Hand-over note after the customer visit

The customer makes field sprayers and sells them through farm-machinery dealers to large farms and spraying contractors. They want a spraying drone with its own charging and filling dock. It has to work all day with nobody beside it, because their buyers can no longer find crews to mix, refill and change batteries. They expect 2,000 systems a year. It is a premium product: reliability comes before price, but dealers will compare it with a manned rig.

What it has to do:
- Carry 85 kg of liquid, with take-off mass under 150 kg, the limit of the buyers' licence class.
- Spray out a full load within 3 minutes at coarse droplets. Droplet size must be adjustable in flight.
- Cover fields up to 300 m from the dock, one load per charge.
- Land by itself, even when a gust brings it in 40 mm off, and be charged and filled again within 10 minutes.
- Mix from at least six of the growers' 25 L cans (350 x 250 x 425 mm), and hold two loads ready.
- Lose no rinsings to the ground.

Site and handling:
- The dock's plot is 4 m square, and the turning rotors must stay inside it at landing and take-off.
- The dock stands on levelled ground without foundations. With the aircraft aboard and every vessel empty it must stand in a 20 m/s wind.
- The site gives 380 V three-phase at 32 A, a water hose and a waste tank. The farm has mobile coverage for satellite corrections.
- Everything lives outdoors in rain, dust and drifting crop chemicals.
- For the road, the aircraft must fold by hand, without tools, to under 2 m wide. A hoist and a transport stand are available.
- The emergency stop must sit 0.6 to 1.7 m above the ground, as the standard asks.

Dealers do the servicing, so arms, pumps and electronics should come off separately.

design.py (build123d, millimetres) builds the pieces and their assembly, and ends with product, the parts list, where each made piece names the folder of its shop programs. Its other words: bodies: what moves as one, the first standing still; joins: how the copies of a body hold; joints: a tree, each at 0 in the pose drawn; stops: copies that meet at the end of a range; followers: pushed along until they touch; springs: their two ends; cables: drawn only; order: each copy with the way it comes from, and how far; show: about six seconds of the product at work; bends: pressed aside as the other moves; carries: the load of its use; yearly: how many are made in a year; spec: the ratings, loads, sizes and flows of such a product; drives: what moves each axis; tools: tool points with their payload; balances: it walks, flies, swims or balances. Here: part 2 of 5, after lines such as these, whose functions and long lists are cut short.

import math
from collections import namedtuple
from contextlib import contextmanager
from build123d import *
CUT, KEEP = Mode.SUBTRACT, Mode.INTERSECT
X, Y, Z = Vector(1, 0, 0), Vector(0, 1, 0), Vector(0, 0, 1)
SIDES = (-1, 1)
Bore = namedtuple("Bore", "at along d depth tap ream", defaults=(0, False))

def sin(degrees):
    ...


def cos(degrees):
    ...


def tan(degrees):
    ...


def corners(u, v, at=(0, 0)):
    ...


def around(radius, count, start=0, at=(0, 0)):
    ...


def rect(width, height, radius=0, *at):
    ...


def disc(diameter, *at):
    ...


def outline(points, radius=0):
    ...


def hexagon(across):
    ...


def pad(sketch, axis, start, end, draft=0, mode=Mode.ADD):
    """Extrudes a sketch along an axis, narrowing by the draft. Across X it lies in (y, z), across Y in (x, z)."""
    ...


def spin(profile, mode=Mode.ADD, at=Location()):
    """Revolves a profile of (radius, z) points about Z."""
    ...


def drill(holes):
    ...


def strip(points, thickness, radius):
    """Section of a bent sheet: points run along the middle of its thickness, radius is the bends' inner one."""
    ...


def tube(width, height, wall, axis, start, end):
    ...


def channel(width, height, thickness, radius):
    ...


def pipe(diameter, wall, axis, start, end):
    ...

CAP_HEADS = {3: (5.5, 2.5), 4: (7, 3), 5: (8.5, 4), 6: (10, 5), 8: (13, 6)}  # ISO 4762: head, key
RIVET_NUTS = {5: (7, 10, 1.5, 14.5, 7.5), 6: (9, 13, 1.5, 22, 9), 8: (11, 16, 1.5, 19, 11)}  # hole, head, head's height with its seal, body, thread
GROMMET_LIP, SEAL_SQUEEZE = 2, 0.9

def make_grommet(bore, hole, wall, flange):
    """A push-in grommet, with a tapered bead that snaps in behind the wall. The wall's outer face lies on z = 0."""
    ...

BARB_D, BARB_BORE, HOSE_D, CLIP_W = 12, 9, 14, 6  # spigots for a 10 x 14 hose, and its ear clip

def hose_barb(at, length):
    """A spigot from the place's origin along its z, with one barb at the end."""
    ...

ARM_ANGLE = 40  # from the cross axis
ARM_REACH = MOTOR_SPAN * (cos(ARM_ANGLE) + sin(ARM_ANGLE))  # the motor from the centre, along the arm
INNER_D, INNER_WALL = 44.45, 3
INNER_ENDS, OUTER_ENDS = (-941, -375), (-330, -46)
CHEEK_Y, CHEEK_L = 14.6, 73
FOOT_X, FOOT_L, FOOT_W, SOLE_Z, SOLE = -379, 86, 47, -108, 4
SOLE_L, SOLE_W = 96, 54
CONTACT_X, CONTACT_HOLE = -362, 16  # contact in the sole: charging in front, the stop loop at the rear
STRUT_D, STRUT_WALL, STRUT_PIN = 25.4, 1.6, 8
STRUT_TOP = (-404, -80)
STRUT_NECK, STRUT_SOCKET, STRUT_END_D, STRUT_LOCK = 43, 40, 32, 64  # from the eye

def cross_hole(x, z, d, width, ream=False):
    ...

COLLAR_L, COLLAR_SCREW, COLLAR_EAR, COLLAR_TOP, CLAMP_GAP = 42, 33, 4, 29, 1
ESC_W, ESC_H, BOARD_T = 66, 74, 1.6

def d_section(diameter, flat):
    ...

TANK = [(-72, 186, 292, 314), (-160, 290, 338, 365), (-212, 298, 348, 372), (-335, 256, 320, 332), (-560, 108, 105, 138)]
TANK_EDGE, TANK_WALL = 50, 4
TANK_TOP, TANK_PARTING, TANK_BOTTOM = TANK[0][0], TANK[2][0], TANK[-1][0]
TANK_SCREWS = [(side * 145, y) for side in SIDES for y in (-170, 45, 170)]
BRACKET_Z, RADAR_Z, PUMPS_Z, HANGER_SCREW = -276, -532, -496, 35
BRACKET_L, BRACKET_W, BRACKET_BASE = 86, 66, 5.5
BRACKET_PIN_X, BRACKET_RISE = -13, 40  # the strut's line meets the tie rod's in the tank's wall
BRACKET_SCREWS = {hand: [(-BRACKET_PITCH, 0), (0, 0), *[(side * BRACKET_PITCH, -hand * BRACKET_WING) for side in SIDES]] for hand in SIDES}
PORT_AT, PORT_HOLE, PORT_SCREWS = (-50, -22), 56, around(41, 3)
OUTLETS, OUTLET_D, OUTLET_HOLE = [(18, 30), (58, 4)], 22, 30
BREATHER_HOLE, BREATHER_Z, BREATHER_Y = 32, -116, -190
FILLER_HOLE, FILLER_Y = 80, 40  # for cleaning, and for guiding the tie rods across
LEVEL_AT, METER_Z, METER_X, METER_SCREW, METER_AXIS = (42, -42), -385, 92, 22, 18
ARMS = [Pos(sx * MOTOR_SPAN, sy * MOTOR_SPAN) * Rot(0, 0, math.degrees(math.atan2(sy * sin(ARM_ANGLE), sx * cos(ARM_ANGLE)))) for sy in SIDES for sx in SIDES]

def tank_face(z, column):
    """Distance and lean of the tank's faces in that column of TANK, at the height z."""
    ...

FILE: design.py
def on_corner(z):
    """A place on the tank's corner face, in an arm's coordinates, with z pointing out of the tank."""
    distance, lean = tank_face(z, 3)
    return Pos(distance - ARM_REACH, 0, z) * Rot(0, 90 + lean, 0)


def on_end(z, side):
    """A place on the tank's front (-1) or rear (1) face, with z pointing out of the tank and x down its slope."""
    distance, lean = tank_face(z, 2)
    return Rot(0, 0, 90 * side) * Pos(distance, 0, z) * Rot(0, 90 + lean, 0)


def spot(place, *point):
    return (place * Pos(*point)).position


def way(place, direction=Z):
    return spot(place, *direction) - place.position


BRACKET = on_corner(BRACKET_Z)
BRACKET_SEAT = BRACKET * Pos(0, 0, RIVET_NUTS[8][2])

# Two rods cross inside the tank, one above the other, and tie opposite brackets together, so that the struts' pull doesn't bend its wall
TIE_D, TIE_L, TIE_SEAT, TIE_SEAL = 6, 755, 8.6, (9, 18, 2)
TIE_HANDS, TIE_ANCHORS = (1, -1, -1, 1), {1: (17, 0, 23), -1: (25, 0, 23)}  # each arm's rod, and a point of it over the bracket


def tie_place(hand, height):
    """Where a rod is so high over its bracket's underside, in the bracket's coordinates, with z along the rod."""
    seat, anchor = ARMS[TIE_HANDS.index(hand)] * BRACKET_SEAT, Vector(TIE_ANCHORS[hand])
    out = spot(seat, *anchor)
    along = way(seat.inverse(), Vector(out.X, out.Y, 0).normalized())
    return Plane(anchor + along * (height - anchor.Z) / along.Z, z_dir=along).location


TIES = [(arm * BRACKET_SEAT, hand) for arm, hand in zip(ARMS, TIE_HANDS)]
HANGERS = [on_end(RADAR_Z, -1), on_end(PUMPS_Z, 1)]
UNDERSIDE = Pos(0, 0, TANK_BOTTOM) * Rot(0, 180, 0) * Rot(0, 0, 180)
BREATHER, FILLER = [Pos(-tank_face(BREATHER_Z, 1)[0], y, BREATHER_Z) * Rot(0, -90 - tank_face(BREATHER_Z, 1)[1], 0) for y in (BREATHER_Y, FILLER_Y)]
METERS = [Pos(side * METER_X, 0) * on_end(METER_Z, 1) for side in SIDES]
M8_NUTS = [*[Pos(x, y, TANK_TOP) for x, y in TANK_SCREWS], *[arm * BRACKET * Pos(x, y) for arm, hand in zip(ARMS, TIE_HANDS) for x, y in BRACKET_SCREWS[hand]]]
M5_NUTS = [*[UNDERSIDE * Pos(PORT_AT[0] + x, -PORT_AT[1] - y) for x, y in PORT_SCREWS], *[hanger * Pos(0, side * HANGER_SCREW) for hanger in HANGERS for side in SIDES]]
M5_NUTS += [meter * Pos(0, side * METER_SCREW) for meter in METERS for side in SIDES]
TANK_HOLES = [Bore(place.position, -way(place), d, TANK_WALL + 2) for places, d in (
    (M8_NUTS, RIVET_NUTS[8][0]), (M5_NUTS, RIVET_NUTS[5][0]), ([BREATHER], BREATHER_HOLE), ([FILLER], FILLER_HOLE),
    ([UNDERSIDE * Pos(PORT_AT[0], -PORT_AT[1])], PORT_HOLE), ([UNDERSIDE * Pos(x, -y) for x, y in (*OUTLETS, LEVEL_AT)], OUTLET_HOLE)) for place in places]
TANK_HOLES += [Bore(place.position, -way(place), TIE_D + 1, TANK_WALL + 6) for place in (seat * tie_place(hand, 0) for seat, hand in TIES)]


def octagon(half_width, half_length, corner):
    side, end = (half_width, (corner - half_width * cos(ARM_ANGLE)) / sin(ARM_ANGLE)), ((corner - half_length * sin(ARM_ANGLE)) / cos(ARM_ANGLE), half_length)
    quarter = [side, end, (-end[0], end[1]), (-side[0], side[1])]
    return [*quarter, *[(-x, -y) for x, y in quarter]]


def tank_skin(inset):
    """The tank's faces, moved in by the inset, with rounded edges."""
    with BuildPart() as core:
        for z, *sizes in TANK:
            with BuildSketch(Plane.XY.offset(z)):
                Polygon(*octagon(*sizes), align=None)
        loft(ruled=True)
    with BuildPart() as skin:
        Box(800, 800, 1400)
        for face in core.faces():
            normal = face.normal_at()
            split(bisect_by=Plane(face.center() - normal * TANK_EDGE, z_dir=normal), keep=Keep.BOTTOM)
        offset(amount=TANK_EDGE - inset)
    return skin.part


def make_tank():
    with BuildPart() as tank:
        add(tank_skin(0))
        add(tank_skin(TANK_WALL), mode=CUT)
        drill(TANK_HOLES)
    return tank.part


def bracket_holes(hand):
    mouth = tie_place(hand, TIE_SEAT)
    return [cross_hole(BRACKET_PIN_X, BRACKET_RISE, STRUT_PIN + 0.1, 38), Bore(mouth.position, -way(mouth), TIE_D + 0.6, TIE_SEAT + 4)]


def make_strut_bracket(hand, cast=False):
    """It stands on z = 0, with x down the tank's slope."""
    nut = tie_place(hand, TIE_SEAT)
    with BuildPart() as boss:
        pad(disc(16, tuple(nut.position)[:2]), Z, 1, 2 * TIE_SEAT, 1)
        split(bisect_by=Plane(nut), keep=Keep.BOTTOM)
    with BuildPart() as bracket:
        pad(rect(BRACKET_L - 4, 6.4, 0, *[(0, side * CHEEK_Y) for side in SIDES]), Z, 1, BRACKET_RISE + 14, 0.75)
        pad(outline([(-BRACKET_L / 2 + 3, 0), (BRACKET_L / 2 - 3, 0), (BRACKET_PIN_X + 9, BRACKET_RISE + 10.5), (BRACKET_PIN_X - 9, BRACKET_RISE + 10.5)]), Y, -BRACKET_W, BRACKET_W, mode=KEEP)
        pad(rect(BRACKET_L, BRACKET_W, 5), Z, 0, BRACKET_BASE, 5)
        add(boss.part)
        pad(disc(9, *BRACKET_SCREWS[hand]), Z, BRACKET_BASE, 0, 2, CUT)
        if not cast:
            drill(bracket_holes(hand))
    return bracket.part


def make_threaded_rod(d, length):
    with BuildPart() as rod:
        spin([(0, -length), (0.4 * d, -length), (d / 2, 0.1 * d - length), (d / 2, 0), (0, 0)])
    return rod.part


STRUT_EYES = Vector(STRUT_TOP[0], 0, STRUT_TOP[1]), spot(BRACKET_SEAT, BRACKET_PIN_X, 0, BRACKET_RISE)
STRUT_L = (STRUT_EYES[1] - STRUT_EYES[0]).length
STRUT_ENDS = (STRUT_NECK, STRUT_L - STRUT_NECK)
STRUT_HOLES = [cross_hole(x, 0, 6, STRUT_D) for x in (STRUT_LOCK, STRUT_L - STRUT_LOCK)]


def make_strut():
    with BuildPart() as strut:
        pipe(STRUT_D, STRUT_WALL, X, *STRUT_ENDS)
        drill(STRUT_HOLES)
    return strut.part


def barb(hole, wall=TANK_WALL):
    """Outline of a spigot that snaps in behind a wall."""
    return [(hole / 2 + 0.5, -wall - 1), (hole / 2 + 0.5, -wall - 0.3), (hole / 2, -wall - 0.3), (hole / 2, 0)]


def make_breather():
    with BuildPart() as cap:
        spin([(13, -14), (BREATHER_HOLE / 2 - 1, -14), *barb(BREATHER_HOLE), (25, 0), (25, 17), (22, 20), (0, 20), (0, 14), (13, 14)])
        for axis in (X, Y):  # they pass the fill pump's whole flow at 0.05 bar
            pad(rect(16, 10, 2, (0, 8)), axis, -26, 26, mode=CUT)
    return cap.part


def make_filler_cap():
    r = FILLER_HOLE / 2
    with BuildPart() as cap:
        spin([(r - 4, -10), (r - 1, -10), *barb(FILLER_HOLE), (r + 6, 0), (r + 6, 4), (r + 4, 4), (r + 4, 14), (r + 2, 16), (0, 16), (0, 13), (r - 4, 13)])
    return cap.part


def make_level_sensor():
    with BuildPart() as sensor:
        spin([(0, -12), (OUTLET_D / 2 - 1, -12), *barb(OUTLET_D, TANK_WALL + 2 * GROMMET_LIP), (15, 0), (15, 12), (13, 14), (0, 14)])
    return sensor.part


def make_flow_meter():
    """It stands on z = 0, and is closed round the hose."""
    with BuildPart() as meter:
        pad(rect(30, 2 * METER_SCREW + 14, 5) - disc(5.5, *[(0, side * METER_SCREW) for side in SIDES]), Z, 0, 3)
        pad(rect(28, 2 * METER_AXIS, 4, (0, METER_AXIS)), X, -28, 28)
        pad(disc(HOSE_D + 0.4, (0, METER_AXIS)), X, -28, 28, mode=CUT)
    return meter.part


OUTLET_DROP, OUTLET_BARB = 13, 32


def make_outlet():
    """An elbow that snaps into a sealing grommet; its strainer stands in the tank."""
    with BuildPart() as elbow:
        spin([(0, -22), (OUTLET_D / 2 - 1, -22), *barb(OUTLET_D, TANK_WALL + 2 * GROMMET_LIP), (15, 0), (15, 3), (9, 4), (9, OUTLET_DROP + 8), (0, OUTLET_DROP + 8)])
        hose_barb(Pos(0, 0, OUTLET_DROP) * Rot(90, 0, 0), OUTLET_BARB)
        pad(disc(11), Z, -22, OUTLET_DROP + 5, mode=CUT)
        pad(disc(BARB_BORE, (0, OUTLET_DROP)), Y, 0, -OUTLET_BARB, mode=CUT)
        pad(disc(6, (0, -13)), X, -15, 15, mode=CUT)
    return elbow.part


PORT_D, PORT_FLANGE, PORT_MOUTH, PORT_THROAT, PORT_SEAT = 102, 4, -52, -38, 12
PORT_GASKET, PORT_Z = 2.3, TANK_BOTTOM - RIVET_NUTS[5][2]  # the sponge gasket is squeezed to the height of the rivet nuts' heads, and follows the wall between them
SPOUT_D = 31.75
PORT_BORE, SPOUT_NOSE = 32, -12  # the landed spout's nose; its ring seals from 10 lower to 10 higher
FLAP_SPRING, FLAP_HEEL = (0.9, 6.1, 6), 23.6  # wire, mean diameter, turns; the face that its fixed leg bears on
FLAP_PIVOT, FLAP_PIN = (21, PORT_SEAT + 3), 2
PORT_HOLES = [cross_hole(*FLAP_PIVOT, FLAP_PIN, 22, True)]
FLAP_HOLES = [cross_hole(*FLAP_PIVOT, FLAP_PIN + 0.3, 14)]


def make_fill_port(cast=False):
    r, bore, boss = PORT_D / 2, PORT_BORE / 2, PORT_BORE / 2 + 3.2
    with BuildPart() as rib:  # leads the spout in, from as far off as the landing seats leave it
        pad(rect(40, 2.4, 0, (35, 0)), Z, -1, PORT_MOUTH, 0.5)
        pad(outline([(boss - 1, -1), (r - 2, -1), (r - 2, PORT_MOUTH + 0.5), (boss - 1, PORT_THROAT + 0.3)]), Y, -2, 2, mode=KEEP)
    with BuildPart() as port:
        spin([(13, PORT_SEAT), (15.8, PORT_SEAT), (16, 0), (r, 0), (r - 0.5, PORT_MOUTH), (r - 2.7, PORT_MOUTH), (r - 3.3, -PORT_FLANGE), (boss + 0.35, -PORT_FLANGE),
              (boss, PORT_THROAT), (bore + 0.28, PORT_THROAT + 3), (bore, -PORT_FLANGE), (13.2, -PORT_FLANGE)])
        with PolarLocations(0, 9, 20):
            add(rib.part)
        pad(rect(8, 4, 1, *[(FLAP_PIVOT[0], side * 8.8) for side in SIDES]), Z, 0, FLAP_PIVOT[1] + 4, 0.6)
        pad(rect(3.4, 15, 0, (FLAP_HEEL - 1.62, 0)), Z, 0, FLAP_PIVOT[1] - 5.5, 1)  # the flap's heel stops here
        pad(disc(5.5, *PORT_SCREWS), Z, -PORT_FLANGE, 0, 1, CUT)
        if not cast:
            drill(PORT_HOLES)
    return port.part


def make_fill_flap(cast=False):
    plan = disc(32) + rect(FLAP_PIVOT[0] + 5.5, 13.2, 0, (FLAP_PIVOT[0] / 2 + 2.75, 0)) - rect(16, 6.8, 0, (FLAP_PIVOT[0] + 3.6, 0))
    with BuildPart() as flap:
        for side in SIDES:
            pad(plan, Z, FLAP_PIVOT[1], FLAP_PIVOT[1] + side * 2.2, 1)
        pad(disc(29.8) - disc(27.8), Z, FLAP_PIVOT[1] - 2.2, PORT_SEAT)  # sealing bead
        if not cast:
            drill(FLAP_HOLES)
    return flap.part


# The spring's tips: on the port, and on the flap's middle.
FLAP_SPRING_TIPS = [(FLAP_HEEL + FLAP_SPRING[0] / 2, 2.25, 4), (0, -2.25, FLAP_PIVOT[1] + 2.2 + FLAP_SPRING[0] / 2)]


def make_flap_spring():
    """It is wound up by 40 degrees as it sits, and presses the flap shut with 2 N."""
    wire, mean, turns = FLAP_SPRING
    fixed, moving = FLAP_SPRING_TIPS
    with BuildPart() as spring:
        pad(disc(mean + wire, FLAP_PIVOT) - disc(mean - wire, FLAP_PIVOT), Y, -turns * wire / 2 - 0.1, turns * wire / 2 + 0.1)
        pad(disc(wire, fixed[:2]), Z, FLAP_PIVOT[1] + 1, fixed[2])
        pad(disc(wire, moving[1:]), X, FLAP_PIVOT[0] - 1, moving[0])
    return spring.part


def make_port_gasket():
    with BuildPart() as gasket:
        pad(disc(PORT_D) - disc(PORT_HOLE) - disc(10.4, *PORT_SCREWS), Z, 0, PORT_GASKET)
    return gasket.part


# One bracket carries the radar, another the pumps. It stands on z = 0.
HANGER_T, HANGER_GAP, HANGER_W, HANGER_AXIS = 2.28, 116, 76, 44
PUMP_CIRCLE, PUMP_TURNS = 32, (72, 180, 288)
PUMP_SCREWS = [(PUMP_CIRCLE * cos(turn), PUMP_CIRCLE * sin(turn)) for turn in PUMP_TURNS]


def make_tank_bracket():
    with BuildPart() as bracket:
        pad(channel(HANGER_GAP + 2 * HANGER_T, HANGER_AXIS + 24, HANGER_T, 3), X, -HANGER_W / 2, HANGER_W / 2)
        pad(disc(5.5, *[(0, side * HANGER_SCREW) for side in SIDES]), Z, 0, HANGER_T, mode=CUT)
        pad(disc(4.5, *[(y, HANGER_AXIS + x) for x, y in PUMP_SCREWS]) + rect(12, 60, 5.5, (0, HANGER_AXIS + 24)), Y, -HANGER_GAP, HANGER_GAP, mode=CUT)
    return bracket.part


RADAR_SCREWS = [(y, HANGER_AXIS + x) for x, y in PUMP_SCREWS if x > 0]


def make_imaging_radar():
    with BuildPart() as radar:
        pad(outline([(-33, 22), (33, 22), (37, 68), (6, 90), (-37, 66)], 6), Y, -HANGER_GAP / 2, HANGER_GAP / 2)
        for side in SIDES:
            pad(disc(4, *RADAR_SCREWS), Y, side * HANGER_GAP / 2, side * (HANGER_GAP / 2 - 10), mode=CUT)
    return radar.part


SENSOR_LUG = 3


def make_landing_sensor():
    """It lies on the bracket's left ear. Its camera looks straight down, and its ranging aerial points sideways."""
    ear, height = -HANGER_GAP / 2 - HANGER_T, RADAR_SCREWS[0][1]
    with BuildPart() as sensor:
        pad(rect(HANGER_W - 2, 14, 5, (0, height)) - disc(4.5, *RADAR_SCREWS), Y, ear, ear - SENSOR_LUG)
        spin([(0, -22), (15, -22), (15, 20), (9, 24), (8, 30), (0, 30)], at=Pos(0, ear - 16, height) * Rot(0, 90 - tank_face(RADAR_Z, 2)[1], 0))
        pad(disc(9, (0, height)), Y, ear - 28, ear - 62, 2)
    return sensor.part


# A pump is drawn along z, from the bracket's ear
CHAMBER_D, CHAMBER_CAM, CHAMBER_FLOOR, CHAMBER_TOP, PUMP_WALL = 40, 17.4, 10.5, 40.5, 3.8
PORTS_Y, PORTS_Z, PORTS_END = 15, 25.5, 46  # a vane always stands between the ports; 6 mL a turn
PUMP_SHAFT, PUMP_FLAT, PUMP_SEAL, WEAR_PLATE, PUMP_COVER = 8, 3, (8, 22, 7), 0.76, 4
SEAL_OVERSIZE = 0.3  # of a shaft seal's rubber jacket
PUMP_MOTOR_L, VANES, IMPELLER_HEX, GASKET = 55, 6, 12, 1.5
IMPELLER_CORE, VANE_ROOT, VANE_TIP, VANE_OVERSIZE = 20, 4, 2.6, 0.5
IMPELLER_OVERLENGTH = 0.3  # its end follows the cover as that bows
COVER_RIB, COVER_RIB_H = 3, 10
COVER_SEAT = CHAMBER_TOP + GASKET - 0.35
IMPELLER_ENDS = (CHAMBER_FLOOR + WEAR_PLATE + 0.05, COVER_SEAT - 0.05)


def pump_outline():
    return d_section(CHAMBER_D + 2 * PUMP_WALL, CHAMBER_CAM + PUMP_WALL)


def pump_flange():
    with BuildSketch() as sketch:
        add(pump_outline())
        with Locations(*[Rot(0, 0, turn) * Pos(PUMP_CIRCLE - 6, 0) for turn in PUMP_TURNS]):
            SlotOverall(24, 12)
    return sketch.sketch


def make_pump_body():
    ports = [(side * PORTS_Y, PORTS_Z) for side in SIDES]
    with BuildPart() as body:
        for end in (0, CHAMBER_TOP):
            pad(pump_outline(), Z, PORTS_Z, end, 0.6)
            pad(disc(11, *PUMP_SCREWS), Z, PORTS_Z, end, 0.6)
            for turn in PUMP_TURNS:
                pad(Rot(0, 0, turn) * rect(8, 3.4, 0, (PUMP_CIRCLE - 6, 0)), Z, PORTS_Z, end, 0.6)
        for y, z in ports:
            hose_barb(Pos(6, y, z) * Rot(0, 90, 0), PORTS_END - 6)
        pad(d_section(CHAMBER_D, CHAMBER_CAM), Z, CHAMBER_TOP, CHAMBER_FLOOR, 0.5, CUT)
        pad(d_section(CHAMBER_D, CHAMBER_CAM), Z, 0, PUMP_SEAL[2] + 0.3, 1, CUT)
        pad(disc(PUMP_SEAL[1] + 6), Z, PUMP_SEAL[2] + 0.3, 0, 1)
        pad(disc(PUMP_SEAL[1] + 0.04), Z, 0, PUMP_SEAL[2] + 0.3, 0.5, CUT)
        pad(disc(PUMP_SHAFT + 2), Z, CHAMBER_FLOOR, 0, 1, CUT)
        pad(disc(5, *PUMP_SCREWS), Z, CHAMBER_TOP, 0, 0.5, CUT)
        pad(disc(BARB_BORE, *ports), X, PORTS_END, 4, 0.5, CUT)
    return body.part


def make_wear_plate():
    with BuildPart() as plate:
        pad(d_section(CHAMBER_D - 0.6, CHAMBER_CAM - 0.3) - disc(PUMP_SHAFT + 1), Z, CHAMBER_FLOOR, CHAMBER_FLOOR + WEAR_PLATE)
    return plate.part


def make_impeller():
    """Its tapered vanes are longer than the chamber is wide, and it is stretched over its hub."""
    root, tip = math.sqrt(IMPELLER_CORE ** 2 - VANE_ROOT ** 2) / 2, (CHAMBER_D - VANE_TIP) / 2 + VANE_OVERSIZE
    flank = [(0, VANE_ROOT / 2), (root, VANE_ROOT / 2), (tip, VANE_TIP / 2)]
    vane = outline([*flank, *[(x, -y) for x, y in flank[::-1]]]) + disc(VANE_TIP, (tip, 0))
    with BuildPart() as impeller:
        with BuildSketch(Plane.XY.offset(IMPELLER_ENDS[0])) as section:
            Circle(IMPELLER_CORE / 2)
            with PolarLocations(0, VANES, 30):
                add(vane)
            fillet(section.vertices().filter_by(lambda v: math.hypot(v.X, v.Y) < (root + tip) / 2), 1)
            add(hexagon(IMPELLER_HEX - 0.4), mode=CUT)
        extrude(amount=IMPELLER_ENDS[1] - IMPELLER_ENDS[0] + IMPELLER_OVERLENGTH)
    return impeller.part


def make_impeller_hub():
    with BuildPart() as hub:
        for end in (IMPELLER_ENDS[0], IMPELLER_ENDS[1] - 0.3):
            pad(hexagon(IMPELLER_HEX + 0.15) - d_section(PUMP_SHAFT - 0.08, PUMP_FLAT - 0.04), Z, PORTS_Z, end, 0.55)
    return hub.part


def make_pump_gasket():
    with BuildPart() as gasket:
        pad(pump_flange() - d_section(CHAMBER_D + 0.4, CHAMBER_CAM + 0.2) - disc(8, *PUMP_SCREWS), Z, CHAMBER_TOP, CHAMBER_TOP + GASKET)
    return gasket.part


def cover_pockets():
    """They leave a ring over the gasket, a wall round each screw and a spoke toward it, which keep the gasket squeezed between the screws."""
    with BuildSketch() as pockets:
        add(d_section(CHAMBER_D + 1, CHAMBER_CAM + 0.5))
        with Locations(*[Rot(0, 0, turn) * Pos(PUMP_CIRCLE / 2, 0) for turn in PUMP_TURNS]):
            Rectangle(PUMP_CIRCLE, COVER_RIB, mode=CUT)
        Circle(0.7 * COVER_RIB, mode=CUT)
        with Locations(*[Rot(0, 0, turn) * Pos(PUMP_CIRCLE - 2, 0) for turn in PUMP_TURNS]):
            SlotCenterToCenter(4, CAP_HEADS[4][0] + 0.6)
    return pockets.sketch


def make_pump_cover():
    back = COVER_SEAT + PUMP_COVER
    with BuildPart() as cover:
        pad(pump_flange(), Z, COVER_SEAT, back + COVER_RIB_H, 0.6)
        pad(cover_pockets(), Z, back + COVER_RIB_H, back, 0.6, CUT)
        pad(disc(7.6, *PUMP_SCREWS), Z, COVER_SEAT, CHAMBER_TOP, 2)  # they set the gasket's squeeze
        pad(disc(4.6, *PUMP_SCREWS), Z, back, CHAMBER_TOP, 1, CUT)
    return cover.part


def make_pump_motor():
    with BuildPart() as motor:
        pad(disc(46), Z, -HANGER_T, -HANGER_T - PUMP_MOTOR_L)
        chamfer(motor.edges().group_by(Axis.Z)[0], 3)
        pad(pump_flange(), Z, -HANGER_T, -HANGER_T - 8)
        pad(disc(4, *PUMP_SCREWS), Z, -HANGER_T, -HANGER_T - 8, mode=CUT)
        pad(disc(PUMP_SHAFT + 0.06), Z, -HANGER_T, -40, mode=CUT)
    return motor.part


def make_pump_shaft():
    with BuildPart() as shaft:
        pad(disc(PUMP_SHAFT), Z, -39.95, CHAMBER_FLOOR + WEAR_PLATE)
        pad(d_section(PUMP_SHAFT, PUMP_FLAT), Z, CHAMBER_FLOOR + WEAR_PLATE, CHAMBER_TOP - 1)
    return shaft.part


# ---------------------------------------------------------------- Centre frame and covers

ROOT_X = -876  # the frame's corner face, in an arm's coordinates
FRAME = (200, 310, ARM_REACH + ROOT_X)  # half width, half length, corner
FRAME_BOTTOM, FRAME_RIM, FRAME_WALL, FRAME_DRAFT = TANK_TOP + RIVET_NUTS[8][2], -CLAMP_GAP, 3, 1.5
FRAME_FLOOR = FRAME_BOTTOM + FRAME_WALL
CLAMP_X, CLAMP_EAR = -914, 7.5
CLAMP_SCREWS = corners(12, 31, (CLAMP_X, 0))
SPINE_W, NOSE_Y, TAIL_Y = 212, -338, 252
COVER_SCREWS = corners(180, 130)
MODULE, MODULE_YS, MODULE_Z = (230, 95, 80), (-55, 45, 145), -62
STRAP_X, STRAP_SCREWS_Y, STRAP_T, STRAP_W, FOAM = 70, (-126, 216), 1.9, 26, 3
BOSS_Z = -54  # seat of straps, boards and the battery manager
POWER_BOARD, POWER_AT = (150, 96), (0, -198)
POWER_SCREWS, POWER_T = [*corners(68, 41), *[(side * 28, -31) for side in SIDES]], 2
MANAGER_Y, VISION_Y, MANAGER_SCREW = 264, -276, 66
KEY_SWITCH = Pos(-FRAME[0], -55, FRAME_RIM) * Rot(0, -90 - FRAME_DRAFT, 0) * Pos(-30, 0)
AIR_SLOTS = [(side * 186, y, length) for side in SIDES for y, length in ((-166, 44), (-55, 84), (45, 84), (164, 40))]  # the battery's cooling air leaves downward
NOSE_CAMERA = Pos(0, -FRAME[1], FRAME_RIM) * Rot(90 + FRAME_DRAFT, 0, 0) * Pos(0, -36)
NOSE_SCREW = 36
REAR_PORTS, REAR_VENTS, REAR_Z, GROMMET_HOLE = (-92, 0, 92), (-66, -44, -22, 22, 44, 66), -26, 20  # hoses and cables, and cooling air
DRAINS = [*corners(160, 60), (-95, -250), (95, -250), *[(x, y) for x in (-92, 0, 92) for y in MODULE_YS]]  # for rain
SMALL_BOSSES = [*[(side * STRAP_X, y) for side in SIDES for y in STRAP_SCREWS_Y], *[(POWER_AT[0] + x, POWER_AT[1] + y) for x, y in POWER_SCREWS], *[(side * MANAGER_SCREW, y) for side in SIDES for y in (MANAGER_Y, VISION_Y)]]
CLAMP_BOSSES = [tuple(spot(arm, x, y, 0))[:2] for arm in ARMS for x, y in CLAMP_SCREWS]
FRAME_HOLES = [
    *[Bore((x, y, FRAME_RIM), -Z, 6, 19, 15) for x, y in CLAMP_BOSSES],
    *[Bore((x, y, FRAME_RIM), -Z, 4, 14, 11) for x, y in COVER_SCREWS],
    *[Bore((x, y, BOSS_Z), -Z, 4, 12.5, 10) for x, y in SMALL_BOSSES],
    *[Bore(spot(NOSE_CAMERA, x, 0, 0), -way(NOSE_CAMERA), d, 6) for x, d in ((-NOSE_SCREW, 4.5), (0, 10), (NOSE_SCREW, 4.5))],
    Bore(KEY_SWITCH.position, -way(KEY_SWITCH), 22.5, 6),
    *[Bore((x, FRAME[1], REAR_Z), -Y, d, 7) for places, d in ((REAR_PORTS, GROMMET_HOLE), (REAR_VENTS, 14)) for x in places],
]


def frame_outline(inset):
    return outline(octagon(*[size - inset for size in FRAME]), 14 - inset)


def spine_outline(inset):
    return rect(SPINE_W - 2 * inset, TAIL_Y - NOSE_Y - 2 * inset, 14 - inset, (0, (TAIL_Y + NOSE_Y) / 2))


def tube_seat():
    with BuildPart() as seat:
        pad(disc(INNER_D), X, INNER_ENDS[0], ROOT_X + 5)
        pad(disc(INNER_D - 2 * INNER_WALL), X, INNER_ENDS[0] - 8, INNER_ENDS[0])
    return seat.part


def make_centre_frame(cast=False):
    (inner_x, _), (_, clamp_y), (outer_x, _) = CLAMP_SCREWS[0], CLAMP_SCREWS[1], CLAMP_SCREWS[2]
    base = FRAME_FLOOR - 1
    with BuildPart() as saddle:
        pad(rect(5.4, 2 * clamp_y, 0, (inner_x, 0), (outer_x, 0)), Z, base, FRAME_RIM, 0.75)
        pad(rect(outer_x - inner_x, 5, 0, *[(CLAMP_X, side * clamp_y) for side in SIDES]), Z, base, FRAME_RIM - 1, 0.75)
        pad(disc(14, *CLAMP_SCREWS), Z, base, FRAME_RIM, 0.75)
        pad(rect(5.4, 50, 1.5, (INNER_ENDS[0] - 2.7, 0)), Z, base, -12, 0.75)  # the tube's end stops here
        pad(rect(inner_x - INNER_ENDS[0] + 4, 4.6, 0, *[((inner_x + INNER_ENDS[0]) / 2, side * 12) for side in SIDES]), Z, base, -24, 0.75)
    with BuildPart() as frame:
        pad(rect(4, 2 * FRAME[1], 0, *[(side * STRAP_X, 0) for side in SIDES]), Z, base, MODULE_Z, 2)
        pad(rect(2 * FRAME[0], 4, 0, *[(0, y) for y in (MODULE_YS[0] - 50, *[y + 50 for y in MODULE_YS])]), Z, base, MODULE_Z + 16, 1.5)
        pad(rect(4, 304, 0, *[(side * (MODULE[0] / 2 + 2.3), MODULE_YS[1]) for side in SIDES]), Z, base, MODULE_Z + 16, 1.5)
        pad(disc(24, *TANK_SCREWS), Z, base, FRAME_BOTTOM + 6.5, 5)
        pad(disc(10.5, *SMALL_BOSSES), Z, base, BOSS_Z, 2)
        pad(disc(11.5, *COVER_SCREWS), Z, base, FRAME_RIM, 0.75)
        pad(rect(20, 4.4, 0, *[(x + math.copysign(12, x), y) for x, y in COVER_SCREWS]), Z, base, FRAME_RIM - 2, 0.75)
        add([arm * saddle.part for arm in ARMS])
        for x, y in CLAMP_BOSSES:  # the outer ones are tied to the walls
            if FRAME[0] - abs(x) < 24:
                pad(rect(24, 5, 0, (x + math.copysign(12, x), y)), Z, base, FRAME_RIM - 1, 0.75)
            if FRAME[1] - abs(y) < 20:
                pad(rect(5, 20, 0, (x, y + math.copysign(10, y))), Z, base, FRAME_RIM - 1, 0.75)
        pad(frame_outline(1), Z, FRAME_RIM, FRAME_BOTTOM, FRAME_DRAFT, KEEP)
        with BuildPart() as tray:
            pad(frame_outline(0), Z, FRAME_RIM, FRAME_BOTTOM, FRAME_DRAFT)
            pad(spine_outline(0), Z, FRAME_RIM, FRAME_RIM - FRAME_WALL, 5)  # closes the nose from below
            pad(frame_outline(FRAME_WALL), Z, FRAME_RIM, FRAME_FLOOR, FRAME_DRAFT, CUT)
        add([arm * tube_seat() for arm in ARMS], mode=CUT)
        pad(disc(9, *TANK_SCREWS), Z, FRAME_BOTTOM + 6.5, FRAME_BOTTOM, 2, CUT)
        pad(disc(5, *DRAINS) + [rect(14, length, 4, (x, y)) for x, y, length in AIR_SLOTS], Z, FRAME_FLOOR, FRAME_BOTTOM, 3, CUT)
        pad(disc(8.5, *CLAMP_BOSSES), Z, FRAME_BOTTOM, -25, 1.5, CUT)
        pad(disc(4.5, *CLAMP_BOSSES), Z, FRAME_RIM, -19, 1.5, CUT)
        pad(disc(7.4, *COVER_SCREWS), Z, FRAME_BOTTOM, -27, 1.2, CUT)
        pad(disc(3, *COVER_SCREWS), Z, FRAME_RIM, -11, 1.5, CUT)
        pad(disc(3, *SMALL_BOSSES), Z, BOSS_Z, BOSS_Z - 10, 1.5, CUT)
        if not cast:
            drill(FRAME_HOLES)
    return frame.part


def make_root_cap():
    top = CLAMP_GAP + CLAMP_EAR
    with BuildPart() as cap:
        pad(disc(INNER_D + 7.5), X, CLAMP_X - 40, CLAMP_X + 40)
        pad(rect(50, 2 * INNER_D, 0, (CLAMP_X, 0)), Z, CLAMP_GAP, 40, 2, KEEP)
        pad(rect(50.4, 78, 8, (CLAMP_X, 0)), Z, CLAMP_GAP, top, 1.5)
        pad(disc(INNER_D), X, CLAMP_X - 40, CLAMP_X + 40, mode=CUT)
        pad(disc(6.8, *CLAMP_SCREWS), Z, top, CLAMP_GAP, 1.5, CUT)
    return cap.part


def make_battery_module():
    with BuildPart() as module:
        pad(rect(MODULE[1], MODULE[2], 5, (0, MODULE[2] / 2)), X, -MODULE[0] / 2, MODULE[0] / 2)
        pad(rect(44, 22, 3, (0, MODULE[2] - 22)), X, MODULE[0] / 2, MODULE[0] / 2 + 12)  # power and balance socket
        pad(rect(76, 10, 2, *[(0, y) for y in (-30, -10, 10, 30)]), Z, MODULE[2], 22, mode=CUT)  # air goes down between the cells' cooling plates, and out at both ends
        pad(rect(72, 16, 3, (0, 28)), X, -MODULE[0] / 2, MODULE[0] / 2, mode=CUT)
    return module.part


STRAP_TOP = MODULE_Z + MODULE[2] + FOAM - 1  # squeezes the foam by a third


def make_battery_strap():
    low, high = BOSS_Z + STRAP_T / 2, STRAP_TOP + STRAP_T / 2
    front, rear = STRAP_SCREWS_Y
    with BuildPart() as strap:
        pad(strip([(front - 8, low), (front + 15, low), (front + 15, high), (rear - 15, high), (rear - 15, low), (rear + 8, low)], STRAP_T, 2), X, -STRAP_W / 2, STRAP_W / 2)
        pad(disc(4.5, *[(0, y) for y in STRAP_SCREWS_Y]), Z, BOSS_Z, BOSS_Z + STRAP_T, mode=CUT)
    return strap.part


def make_strap_pad():
    with BuildPart() as foam:
        pad(rect(STRAP_W - 2, 290, 2, (0, MODULE_YS[1])), Z, STRAP_TOP - FOAM, STRAP_TOP)
    return foam.part


def make_unit(width, length, height, screws, hole):
    """A closed electronic unit on a 3 mm flange, with cooling ribs."""
    with BuildPart() as unit:
        span = [2 * max(abs(p[k]) for p in screws) + 3 * hole for k in (0, 1)]
        pad(rect(max(span[0], width), max(span[1], length), 3) - disc(hole, *screws), Z, 0, 3)
        pad(rect(width, length, 4), Z, 3, height)
        pad(rect(width / 16, length, 0, *[(k * width / 8, 0) for k in range(-3, 4)]), Z, height, height - 3, mode=CUT)
    return unit.part


BUS_BAR, BUS_YS = (116, 15.875, 7.938), (28, 4)  # plus, then minus
BUS_HOLES, BUS_BORE = [19 * (k - 2.5) for k in range(6)], 7
BUS_TAPS = [Bore((x, 0, BUS_BAR[2]), -Z, 6, BUS_BAR[2] + 5, BUS_BAR[2] + 3) for x in BUS_HOLES]

BUS_LUGS, LUG_REACH, LUG_RISE = {"Arm lug": (12, 2.5, 9), "Battery lug": (17, 3.5, 16.5)}, 16, 24  # palm's width and thickness, barrel


def make_power_board():
    with BuildPart() as board:
        pad(rect(*POWER_BOARD, 4) - disc(4.3, *POWER_SCREWS) - disc(BUS_BORE, *[(x, y) for x in BUS_HOLES for y in BUS_YS]), Z, 0, POWER_T)
    return board.part


def make_bus_bar():
    with BuildPart() as bar:
        pad(rect(*BUS_BAR[:2]), Z, 0, BUS_BAR[2])
        drill(BUS_TAPS)
    return bar.part


def make_bus_lug(name):
    width, thickness, barrel = BUS_LUGS[name]
    with BuildPart() as lug:
        pad(rect(width, LUG_REACH + 7, 3, (0, (LUG_REACH - 7) / 2)) - disc(6.4), Z, 0, thickness)
        pad(disc(barrel, (0, LUG_REACH)), Z, 0, LUG_RISE)
        pad(disc(0.72 * barrel, (0, LUG_REACH)), Z, LUG_RISE, 6, mode=CUT)
    return lug.part


def make_key_switch():
    with BuildPart() as switch:
        spin([(0, -34), (9, -34), (9, -12), (11, -12), (11, 0), (15, 0), (15, 6), (10, 6), (10, 12), (18, 14), (18, 19), (13, 23), (0, 23)])
        pad(rect(9, 2), Z, 23, 15, mode=CUT)
    return switch.part


def make_nose_camera():
    with BuildPart() as camera:
        pad(rect(96, 40, 10), Z, 0, 22, 8)
        pad(disc(24), Z, 22, 30, 12)  # lens
        pad(disc(16, (-30, 0), (30, 0)), Z, 22, 24, 12)  # lamps
        pad(disc(4, (-NOSE_SCREW, 0), (NOSE_SCREW, 0)), Z, 0, 10, mode=CUT)
    return camera.part


COVER_DECK, COVER_TOP, COVER_WALL, COVER_GATE = 38, 62, 2.5, (0, 15)
MAST_AT, FANS, COMPUTER_AT = (0, -150), [(0, -42), (0, 72)], (0, -268)
MAST_SCREWS, DRIVE_SCREWS = around(48, 3, 90, MAST_AT), around(20, 3, 90, MAST_AT)
FAN, FAN_DEPTH, FAN_BORE, FAN_HUB = 92, 25, 88, 37
FAN_SCREWS = [screw for at in FANS for screw in corners(41.25, 41.25, at)]
HOOD_SCREWS = [(side * 62, y) for side in SIDES for y in (-198, 80)]
ANTENNAS = [(side * 160, 212) for side in SIDES]
AERIALS = [(-150, -20), (-150, 80)]  # control link and mobile network
HARNESS_AT = (0, -214)  # the computer's cables come up here, inside a rim that keeps the rain out


def arm_notch():
    with BuildPart() as notch:
        pad(outline([(-24, FRAME_RIM), (24, FRAME_RIM), (23, 10), (10, 23), (-10, 23), (-23, 10)]), X, ROOT_X - 9, ROOT_X + 5)
    return notch.part


def make_top_cover():
    bosses, inside = [*MAST_SCREWS, *FAN_SCREWS, *HOOD_SCREWS], COVER_TOP - COVER_WALL
    with BuildPart() as cover:
        pad(frame_outline(0), Z, FRAME_RIM, COVER_DECK, 4)
        chamfer(cover.edges().group_by(Axis.Z)[-1], 3.5)
        pad(spine_outline(0), Z, FRAME_RIM, COVER_TOP, 3)
        chamfer(cover.edges().group_by(Axis.Z)[-1], 2)
        with BuildPart(mode=CUT) as room:
            pad(frame_outline(COVER_WALL), Z, FRAME_RIM, COVER_DECK - COVER_WALL, 4)
            chamfer(room.edges().group_by(Axis.Z)[-1], 2)
            pad(spine_outline(COVER_WALL), Z, FRAME_RIM, inside, 3)
        add([arm * arm_notch() for arm in ARMS], mode=CUT)
        pad(disc(15, *COVER_SCREWS), Z, COVER_DECK - 1, FRAME_RIM, 1)
        pad(disc(10.4, *COVER_SCREWS), Z, COVER_DECK, FRAME_RIM + 3, 1, CUT)
        pad(disc(4.6, *COVER_SCREWS), Z, FRAME_RIM + 3, FRAME_RIM, 1, CUT)
        pad(disc(9, *bosses), Z, inside, COVER_TOP - 14, 1)
        pad(disc(3.5, *bosses), Z, COVER_TOP, COVER_TOP - 14, 0.5, CUT)
        pad(disc(FAN_BORE - 2, *FANS) + disc(12, MAST_AT) + disc(3.5, *DRIVE_SCREWS), Z, COVER_TOP, inside, 2, CUT)
        pad(rect(54, 16, 7, HARNESS_AT), Z, COVER_TOP, COVER_TOP + 4, 2)
        pad(disc(6, COVER_GATE), Z, COVER_TOP, COVER_TOP + 4, 5)  # the sprue is cut off here
        pad(rect(50, 12, 5, HARNESS_AT), Z, COVER_TOP + 4, inside, 2, CUT)
        pad(disc(12.3, *ANTENNAS, *AERIALS), Z, COVER_DECK, COVER_DECK - COVER_WALL, 2, CUT)
    return cover.part


HOOD_TOP, HOOD_W, HOOD_ENDS, HOOD_LEAN = 98, 194, (-330, 160), 26
HOOD_RIM = COVER_TOP + 5  # the fans draw their air under the rim, so that no opening faces the rain
MAST_D, MAST_TOP, MAST_WALL, MAST_FLANGE = 82, 317, 2.4, 3


def make_hood():
    def plan(inset):
        half, front, rear = HOOD_W / 2 - inset, HOOD_ENDS[0] + inset, HOOD_ENDS[1] - inset
        return rect(2 * half, rear - front, 36 - inset, (0, (front + rear) / 2))

    with BuildPart() as hood:
        pad(plan(0), Z, HOOD_RIM, HOOD_TOP, HOOD_LEAN)
        pad(plan(COVER_WALL / cos(HOOD_LEAN)), Z, HOOD_RIM, HOOD_TOP - COVER_WALL, HOOD_LEAN, CUT)
        pad(disc(15, *HOOD_SCREWS), Z, HOOD_TOP - 1, COVER_TOP, 1)
        pad(disc(10.6, *HOOD_SCREWS), Z, HOOD_TOP, COVER_TOP + 3, 1, CUT)
        pad(disc(4.8, *HOOD_SCREWS), Z, COVER_TOP + 3, COVER_TOP, 1, CUT)
        pad(disc(MAST_D + 0.6, MAST_AT), Z, HOOD_TOP, HOOD_TOP - COVER_WALL, 3, CUT)
    return hood.part


def make_radome():
    with BuildPart() as dome:
        pad(disc(MAST_D, MAST_AT), Z, COVER_TOP, MAST_TOP, 0.6)
        fillet(dome.edges().group_by(Axis.Z)[-1], 5)
        pad(disc(108, MAST_AT), Z, COVER_TOP, COVER_TOP + MAST_FLANGE, 3)
        with BuildPart(mode=CUT) as room:
            pad(disc(MAST_D - 2 * MAST_WALL, MAST_AT), Z, COVER_TOP, MAST_TOP - MAST_WALL, 0.6)
            fillet(room.edges().group_by(Axis.Z)[-1], 5 - MAST_WALL)
        pad(disc(4.7, *MAST_SCREWS), Z, COVER_TOP + MAST_FLANGE, COVER_TOP, 1, CUT)
    return dome.part


# The scanning radar is drawn on the cover's top
DRIVE_H, TABLE_Z, CARRIER_T, CARRIER_X, CARRIER_TOP = 22, 30, 2.28, -6, 225
TABLE_SCREWS, TABLE_LEAD, PANEL_SCREWS = [(6, side * 10) for side in SIDES], (6, 0), [(0, 90), (0, 205)]


def make_radar_drive():
    with BuildPart() as drive:
        pad(disc(56) - disc(14.06), Z, 0, DRIVE_H)
        pad(disc(18), Z, 0, 3, mode=CUT)
        pad(disc(3, *[(x - MAST_AT[0], y - MAST_AT[1]) for x, y in DRIVE_SCREWS]), Z, 0, 8, mode=CUT)
    return drive.part


def make_radar_table():
    with BuildPart() as table:
        spin([(2, 1), (8.5, 1), (8.5, 2.95), (7, 2.95), (7, DRIVE_H + 0.05), (23, DRIVE_H + 0.05), (23, TABLE_Z), (2, TABLE_Z)])
        pad(disc(3, *TABLE_SCREWS), Z, TABLE_Z, TABLE_Z - 7, mode=CUT)
    return table.part


def make_radar_carrier():
    low, back = TABLE_Z + CARRIER_T / 2, CARRIER_X - CARRIER_T / 2
    with BuildPart() as carrier:
        pad(strip([(14, low), (back, low), (back, CARRIER_TOP)], CARRIER_T, 2.5), Y, -17, 17)
        pad(disc(3.4, *TABLE_SCREWS) + disc(5, TABLE_LEAD), Z, TABLE_Z, TABLE_Z + CARRIER_T, mode=CUT)
        pad(disc(3.4, *PANEL_SCREWS), X, CARRIER_X, CARRIER_X - CARRIER_T, mode=CUT)
    return carrier.part


def make_radar_panel():
    with BuildPart() as panel:
        pad(rect(58, 170, 4, (0, 150)), X, CARRIER_X, CARRIER_X + 14)
        pad(disc(3, *PANEL_SCREWS), X, CARRIER_X, CARRIER_X + 8, mode=CUT)
    return panel.part


def make_fan_frame():
    with BuildPart() as frame:
        for z in (0, FAN_DEPTH - 4):
            pad(rect(FAN, FAN, 4), Z, z, z + 4)
        pad(disc(FAN - 0.4) + disc(8, *corners(41.25, 41.25)), Z, 0, FAN_DEPTH)
        pad(disc(FAN_BORE) + disc(4.4, *corners(41.25, 41.25)), Z, 0, FAN_DEPTH, mode=CUT)
        pad(disc(FAN_HUB) + rect(FAN - 2, 4) + rect(4, FAN - 2), Z, 0, 3)
        pad(disc(8), Z, 3, 16)
    return frame.part


def make_fan_rotor():
    with BuildPart() as rotor:
        pad(disc(FAN_HUB), Z, 3.05, FAN_DEPTH - 0.5)
        with PolarLocations(30, 7):
            with Locations((0, 0, 14)):
                Box(24.5, 22, 1.2, rotation=(50, 0, 0))
        pad(disc(8.06), Z, 3, 16.1, mode=CUT)
    return rotor.part


# The flight computer is drawn on its damping pad's underside
CASE, DAMPER, CASE_WALL, LID_T = (112, 84, 22), 3, 2.2, 1.52
COMPUTER_BOARD, COMPUTER_SCREWS, COMPUTER_Z = (88, 72), corners(39, 31), DAMPER + 10
LID_SCREWS = corners(51, 37)
CASE_TOP, CASE_PORT = DAMPER + CASE[2], DAMPER + 15
CASE_PORTS, PLUGS_Y = (-14, 0, 14), 28  # cable holes, and the supply plug behind the middle one
COAX = {"RF1": (-22, 29), "RF2": (22, 29), "AERIAL": (37, -22)}  # sockets of the two satellite antennas and the radio's aerial
CASE_HOLES = [*[Bore((x, y, COMPUTER_Z), -Z, 3, 8, 6) for x, y in COMPUTER_SCREWS], *[Bore((x, y, CASE_TOP), -Z, 3, 11, 8) for x, y in LID_SCREWS], *[Bore((x, CASE[1] / 2, CASE_PORT), -Y, 10, 4) for x in CASE_PORTS]]


def make_damping_pad():
    with BuildPart() as damper:
        pad(rect(CASE[0] - 12, CASE[1] - 12, 5), Z, 0, DAMPER)
    return damper.part


def make_computer_case(cast=False):
    floor = DAMPER + CASE_WALL
    with BuildPart() as case:
        pad(rect(CASE[0], CASE[1], 5), Z, CASE_TOP, DAMPER, 1.5)
        pad(rect(CASE[0] - 2 * CASE_WALL, CASE[1] - 2 * CASE_WALL) - rect(16, 16, 3, *corners(CASE[0] / 2, CASE[1] / 2)), Z, CASE_TOP, floor, 1.5, CUT)
        pad(disc(7, *COMPUTER_SCREWS), Z, floor, COMPUTER_Z, 2)
        if not cast:
            drill(CASE_HOLES)
    return case.part


def make_computer_lid():
    with BuildPart() as lid:
        pad(rect(CASE[0], CASE[1], 5) - disc(3.4, *LID_SCREWS), Z, CASE_TOP, CASE_TOP + LID_T)
    return lid.part


def make_flight_computer():
    with BuildPart() as board:
        pad(rect(*COMPUTER_BOARD, 3) - disc(3.2, *COMPUTER_SCREWS), Z, 0, BOARD_T)
    return board.part


def make_antenna():
    with BuildPart() as antenna:
        spin([(0, -12), (6, -12), (6, 0), (13, 0), (13, 8), (9, 12), (9, 44), (15, 50), (15, 120), (13, 122), (0, 122)])
    return antenna.part


def make_radio_aerial():
    with BuildPart() as aerial:
        spin([(0, -12), (6, -12), (6, 0), (11, 0), (11, 8), (7, 14), (5, 147), (3, 150), (0, 150)])
    return aerial.part


# ---------------------------------------------------------------- Dock: posts, shelf and deck

POST_SPAN = 600  # each post from the dock's two middle planes
POST, RAIL, BEAM = (69.85, 69.85, 1.6), (38.1, 60.325, 1.6), (63.5, 63.5, 2.1)  # tubes: width, height, wall
FACE = POST_SPAN + POST[0] / 2
PLATE, SHEET = 4.76, 1.52
POST_TOP, SHELF_Z, DECK_Z = 2255, 252, 1632
ANGLE, ANGLE_WALL, ANGLE_L = 76.2, 7.94, 100
HEEL = FACE - POST[0] - ANGLE_WALL
POST_BOLTS = [(side * 18, -drop) for side in SIDES for drop in (15, 48, 81)]  # across the post, and under the shelf's or deck's top
RAIL_L, BEARER_L, GUSSET_AT = 2 * HEEL, 2 * (FACE - RAIL[0]), FACE - 6
SLEEVE_BOLT_Z, CABLE_EXIT_Z = 2175, 1490
ARM_PLATE_Z, ARM_PLATE_SCREW = 1845, 44
TRAY_X, TRAY_CELLS, MIXER_CELLS = 380, corners(120, 255), corners(90, 380)
DOSING_X, DOSING_YS, DOSING_SCREW = 150, (-514, -239, 70, 343), 44
FILL_PUMP_Y = 450
BEAM_BOLTS = [*sorted({y for _, y in MIXER_CELLS}), FILL_PUMP_Y]
BUSH_D, BUSH_WALL, BUSH_HOLE = 12.7, 2.1, 13  # welded in where a bolt crosses a tube
BUSHES = {"Post bush": POST[1], "Beam bush": BEAM[1], "Rail bush": RAIL[0]}


def post_bolts(rear):
    plate = [(0, ARM_PLATE_Z + side * ARM_PLATE_SCREW) for side in SIDES if rear]
    return [*[(x, top + z) for top in (SHELF_Z, DECK_Z) for x, z in POST_BOLTS], (0, SLEEVE_BOLT_Z), *plate]


def post_holes(rear):
    bushes = [cross_hole(x, z, BUSH_HOLE, POST[1]) for x, z in post_bolts(rear)]
    return bushes + [Bore((POST[0] / 2, 0, CABLE_EXIT_Z), -X, GROMMET_HOLE, 5)]


def make_bush(name):
    with BuildPart() as bush:
        pipe(BUSH_D, BUSH_WALL, Z, -BUSHES[name] / 2, BUSHES[name] / 2)
    return bush.part


def make_post(rear):
    with BuildPart() as post:
        tube(*POST, Z, PLATE, POST_TOP)
        drill(post_holes(rear))
    return post.part


def make_post_foot():
    with BuildPart() as foot:
        pad(rect(92, 92, 6) - disc(14), Z, 0, PLATE)
    return foot.part


def angle_holes(hand):
    """The angle's heel lies on z; its legs run toward +x and +y, and hand says which of them the post is bolted to."""
    across = [(ANGLE_WALL + POST[0] / 2 + x, z) for x, z in POST_BOLTS]
    return [Bore((u, ANGLE_WALL, z) if hand > 0 else (ANGLE_WALL, u, z), -Y if hand > 0 else -X, 8, ANGLE_WALL + 5, ANGLE_WALL + 3, False) for u, z in across]


def make_corner_angle(hand):
    with BuildPart() as angle:
        pad(outline([(0, 0), (ANGLE, 0), (ANGLE, ANGLE_WALL), (ANGLE_WALL, ANGLE_WALL), (ANGLE_WALL, ANGLE), (0, ANGLE)]), Z, -ANGLE_L, 0)
        drill(angle_holes(hand))
    return angle.part


def make_rail_gusset():
    """It fills the corner under a shelf rail: x runs along the rail from the angle, and y up from the rail's underside."""
    length, drop = 56, ANGLE_L - RAIL[1]
    with BuildPart() as gusset:
        with BuildSketch():
            with BuildLine():
                Polyline((5, -drop), (0, -drop), (0, 0), (length, 0), (length, -5))
                RadiusArc((length, -5), (5, -drop), -60)
            make_face()
        extrude(amount=PLATE / 2, both=True)
    return gusset.part


def upright_holes(places, height, d, depth=9):
    """Holes in the top (height > 0) or bottom wall of a tube that lies along x."""
    return [Bore((x, 0, height / 2), Z * -math.copysign(1, height), d, depth) for x in places]


# Straight members: section, length, holes. They lie along x, about their middle.
MEMBERS = {
    "Side rail": (RAIL, RAIL_L, []),
    "Deck rail": (RAIL, RAIL_L, [cross_hole(0, 0, BUSH_HOLE, RAIL[0])]),
    "Shelf bearer": (RAIL, BEARER_L, upright_holes({y for _, y in TRAY_CELLS}, RAIL[1], RIVET_NUTS[8][0])),
    "Deck bearer": (RAIL, BEARER_L, upright_holes([y + side * DOSING_SCREW for y in DOSING_YS for side in SIDES], -RAIL[1], 4)),
    "Mixer beam": (BEAM, 2 * (FACE - SHEET), upright_holes(BEAM_BOLTS, BEAM[1], BUSH_HOLE, BEAM[1] + 1)),
}


def make_member(name):
    section, length, holes = MEMBERS[name]
    with BuildPart() as member:
        tube(*section, X, -length / 2, length / 2)
        if holes:
            drill(holes)
    return member.part


def make_beam_cap():
    with BuildPart() as cap:
        pad(rect(BEAM[0], BEAM[1], 2 * BEAM[2]), Z, 0, SHEET)
    return cap.part


SPOUT_SCREWS, SPOUT_FLANGE, SPOUT_WALL = around(38, 3, 90), 3.42, 1.6
BUFFER_D, BUFFER_H, BUFFER_STUD = 20, 20, 12  # the spout floats on three rubber buffers: about 20 N lean its tip by 15
VALVE_AT, DIVERTER_AT, VALVE_SCREW = (0, -300), (PORT_AT[0], 300), 40  # the water valve's ports point along the aisle between the dosing pumps
VALVE_SCREWS = [screw for side in SIDES for screw in ((VALVE_AT[0], VALVE_AT[1] + side * VALVE_SCREW), (DIVERTER_AT[0] + side * VALVE_SCREW, DIVERTER_AT[1]))]
WASTE_AT = (450, 530)  # where the funnels' hoses pass the deck
DECK_STUD, STUD_HOLE = (-60, -570), 5  # earth
DECK_PORT = (110, -578)  # the sensors' cables


def make_deck():
    screws = [*[(PORT_AT[0] + x, PORT_AT[1] + y) for x, y in SPOUT_SCREWS], *VALVE_SCREWS]
    with BuildPart() as deck:
        pad(rect(2 * FACE - 8, 2 * FACE - 8) - rect(ANGLE + 2, ANGLE + 2, 3, *corners(FACE - ANGLE / 2, FACE - ANGLE / 2)), Z, 0, SHEET)
        pad(disc(SPOUT_D + 8, PORT_AT) + disc(5.5, *screws) + disc(STUD_HOLE, DECK_STUD) + disc(GROMMET_HOLE, *[(side * DECK_PORT[0], DECK_PORT[1]) for side in SIDES]) + disc(38, *[(side * WASTE_AT[0], WASTE_AT[1]) for side in SIDES]), Z, 0, SHEET, mode=CUT)
    return deck.part


# ---------------------------------------------------------------- Dock: top ring and landing seats

SLEEVE, HEAD, TOP_RAIL, HANGER = (76.2, 76.2, 1.6), (152.4, 152.4, 3), (31.75, 63.5, 1.6), (50.8, 31.75, 1.6)  # a sleeve has 3 of play on its post, which its cross bolt draws shut
HEAD_SPAN, HEAD_PLATE, HEAD_H, SLEEVE_H, HANGER_FOOT = 590, PLATE, 57, 160, 7.94
LID_Z = POST_TOP + HEAD_PLATE + HEAD_H
TOP_RAIL_Y, TOP_RAIL_Z, TOP_RAIL_END = HEAD_SPAN + (HEAD[0] + TOP_RAIL[0]) / 2, 2360, 440
STUB_SLOPE, STUB_L, SIDE_BEAM_END = 13, 215, 532
BEACON_SCREWS, SENSOR_Y, SENSOR_SCREW = (230, 405), -100, 30
TOP_RAIL_HOLES = upright_holes([side * x for side in SIDES for x in BEACON_SCREWS], -TOP_RAIL[1], 4)
RAIL_PORT_X = 67
TOP_RAIL_HOLES += [Bore((RAIL_PORT_X, TOP_RAIL[0] / 2, 0), -Y, GROMMET_HOLE, 5)]  # in its inner face
HANGER_X, CABINET_TOP, CABINET_BOTTOM = 120, 2190, 1567
MID_POST_Y = FACE + BEAM[0] / 2
SEAT_H, SEAT_L, SEAT_WALL = 18, 80, 4
SEAT_WING, SEAT_FLARE, SEAT_BRIM, BRIM_FLARE = 40, 30, 60, 55  # a steep wing and a flat brim: they catch a foot that is 52 off
SOLE_HEIGHT = LID_Z + HEAD_PLATE + SEAT_H
LANDED_Z = SOLE_HEIGHT - SOLE_Z
SEAT_SCREWS, WELL_X, WELL_D, WELL_FLOOR, WELL_END = [(-24, side * 14) for side in SIDES], CONTACT_X - FOOT_X, 28, -20, -32
PLUNGER_TOP, PLUNGER_HEAD, PLUNGER_END, PLUNGER_GROOVE, PLUNGER_CUP = 4, 3, -46, 9, (9.5, 8)
PLUNGER_LEAD = 12  # thin-wall 50 mm2 cable, which passes the seat's guide ahead of its plunger
CONTACT_SPRING = (22, 1.8, PLUNGER_TOP - PLUNGER_HEAD - WELL_FLOOR)
SEAT_ON_LID = Pos(-HEAD_SPAN, -HEAD_SPAN) * ARMS[3] * Pos(FOOT_X, 0)
LID_HOLES = [Bore(spot(SEAT_ON_LID, x, y, HEAD_PLATE / 2), -Z, 5, HEAD_PLATE + 4, HEAD_PLATE + 2) for x, y in SEAT_SCREWS]
MEMBERS |= {
    "Sleeve": (SLEEVE, SLEEVE_H, [cross_hole(0, 0, 10, SLEEVE[0])]),
    "Side beam": (TOP_RAIL, 2 * SIDE_BEAM_END, upright_holes([SENSOR_Y + side * SENSOR_SCREW for side in SIDES], -TOP_RAIL[1], 4)),
    "Head box": (HEAD, HEAD_H, []),
    "Hanger": (HANGER, TOP_RAIL_Z - TOP_RAIL[1] / 2 - CABINET_TOP - HANGER_FOOT, []),
    "Middle post": (BEAM, TOP_RAIL_Z - TOP_RAIL[1] / 2 - SHEET - DECK_Z + RAIL[1], []),
}
MEMBERS["Middle post"][2].append(cross_hole((RAIL[1] - MEMBERS["Middle post"][1]) / 2, 0, BUSH_HOLE, BEAM[0]))


def mitred_rail(start, end, start_lean, end_lean):
    """A top rail's tube, with ends that lean outward at the top by these angles."""
    rise = TOP_RAIL[1]
    tube(*TOP_RAIL, X, start - rise, end + rise)
    pad(outline([(x + way * z * tan(lean), z) for x, way, lean, heights in ((start, -1, start_lean, (rise, -rise)), (end, 1, end_lean, (-rise, rise))) for z in heights]), Y, -rise, rise, mode=KEEP)


def make_top_rail():
    with BuildPart() as rail:
        mitred_rail(-TOP_RAIL_END, TOP_RAIL_END, STUB_SLOPE / 2, STUB_SLOPE / 2)
        drill(TOP_RAIL_HOLES)
    return rail.part


def make_rail_stub():
    with BuildPart() as stub:
        mitred_rail(0, STUB_L, STUB_SLOPE / 2, 0)
    return stub.part


def make_tube_plug():
    with BuildPart() as plug:
        pad(rect(TOP_RAIL[0], TOP_RAIL[1], 2 * TOP_RAIL[2]), X, 0, 4, 15)
        pad(rect(TOP_RAIL[0] - 2 * TOP_RAIL[2], TOP_RAIL[1] - 2 * TOP_RAIL[2], TOP_RAIL[2]), X, 0, -14)
        pad(rect(TOP_RAIL[0] - 8, TOP_RAIL[1] - 8, 1), X, 0, -14, mode=CUT)
    return plug.part


def make_blanking_grommet():
    with BuildPart() as plug:
        add(make_grommet(12, GROMMET_HOLE, TOP_RAIL[2], 3))
        pad(disc(14), Z, 0, GROMMET_LIP)
    return plug.part


def make_gusset():
    """x points away from the post's axis, and y up from the head's floor."""
    root = SLEEVE[0] / 2 * math.sqrt(2) - 2 * SLEEVE[2] * (math.sqrt(2) - 1)
    with BuildPart() as gusset:
        pad(outline([(root, 0), (88, 0), (88, 40 - SLEEVE_H), (root + 6, -SLEEVE_H), (root, -SLEEVE_H)]), Z, -PLATE / 2, PLATE / 2)
    return gusset.part


def make_head_floor():
    with BuildPart() as floor:
        pad(rect(HEAD[0], HEAD[1], 2 * HEAD[2]) - disc(60, (POST_SPAN - HEAD_SPAN, POST_SPAN - HEAD_SPAN)), Z, 0, HEAD_PLATE)
    return floor.part


def make_head_lid(cut=False):
    with BuildPart() as lid:
        pad(rect(HEAD[0], HEAD[1], 2 * HEAD[2]) - disc(WELL_D + 8.5, tuple(spot(SEAT_ON_LID, WELL_X, 0, 0))[:2]), Z, -HEAD_PLATE / 2, HEAD_PLATE / 2)
        if not cut:
            drill(LID_HOLES)
    return lid.part


HANGER_FOOT_HOLES = [Bore((0, 0, HANGER_FOOT), -Z, 8, HANGER_FOOT + 5, HANGER_FOOT + 3)]


def make_hanger_foot(cut=False):
    with BuildPart() as foot:
        pad(rect(HANGER[0] + 8, HANGER[1] + 8, 4), Z, 0, HANGER_FOOT)
        if not cut:
            drill(HANGER_FOOT_HOLES)
    return foot.part


def seat_flank(inset=0):
    """A flank's corners from the floor to the brim, moved out by the inset."""
    knee = SOLE_W / 2 + SEAT_WING * tan(SEAT_FLARE)
    brim = knee + (SEAT_BRIM - SEAT_WING) * tan(BRIM_FLARE)
    mean, reach = (SEAT_FLARE + BRIM_FLARE) / 2, inset / cos((BRIM_FLARE - SEAT_FLARE) / 2)
    return [(SOLE_W / 2 + inset / 2, -inset), (knee + reach * cos(mean), SEAT_WING - reach * sin(mean)), (brim + inset / cos(BRIM_FLARE), SEAT_BRIM)]


def seat_trough(inset=0):
    flank = seat_flank(inset)
    return outline([*flank, *[(-y, z) for y, z in flank[::-1]]])
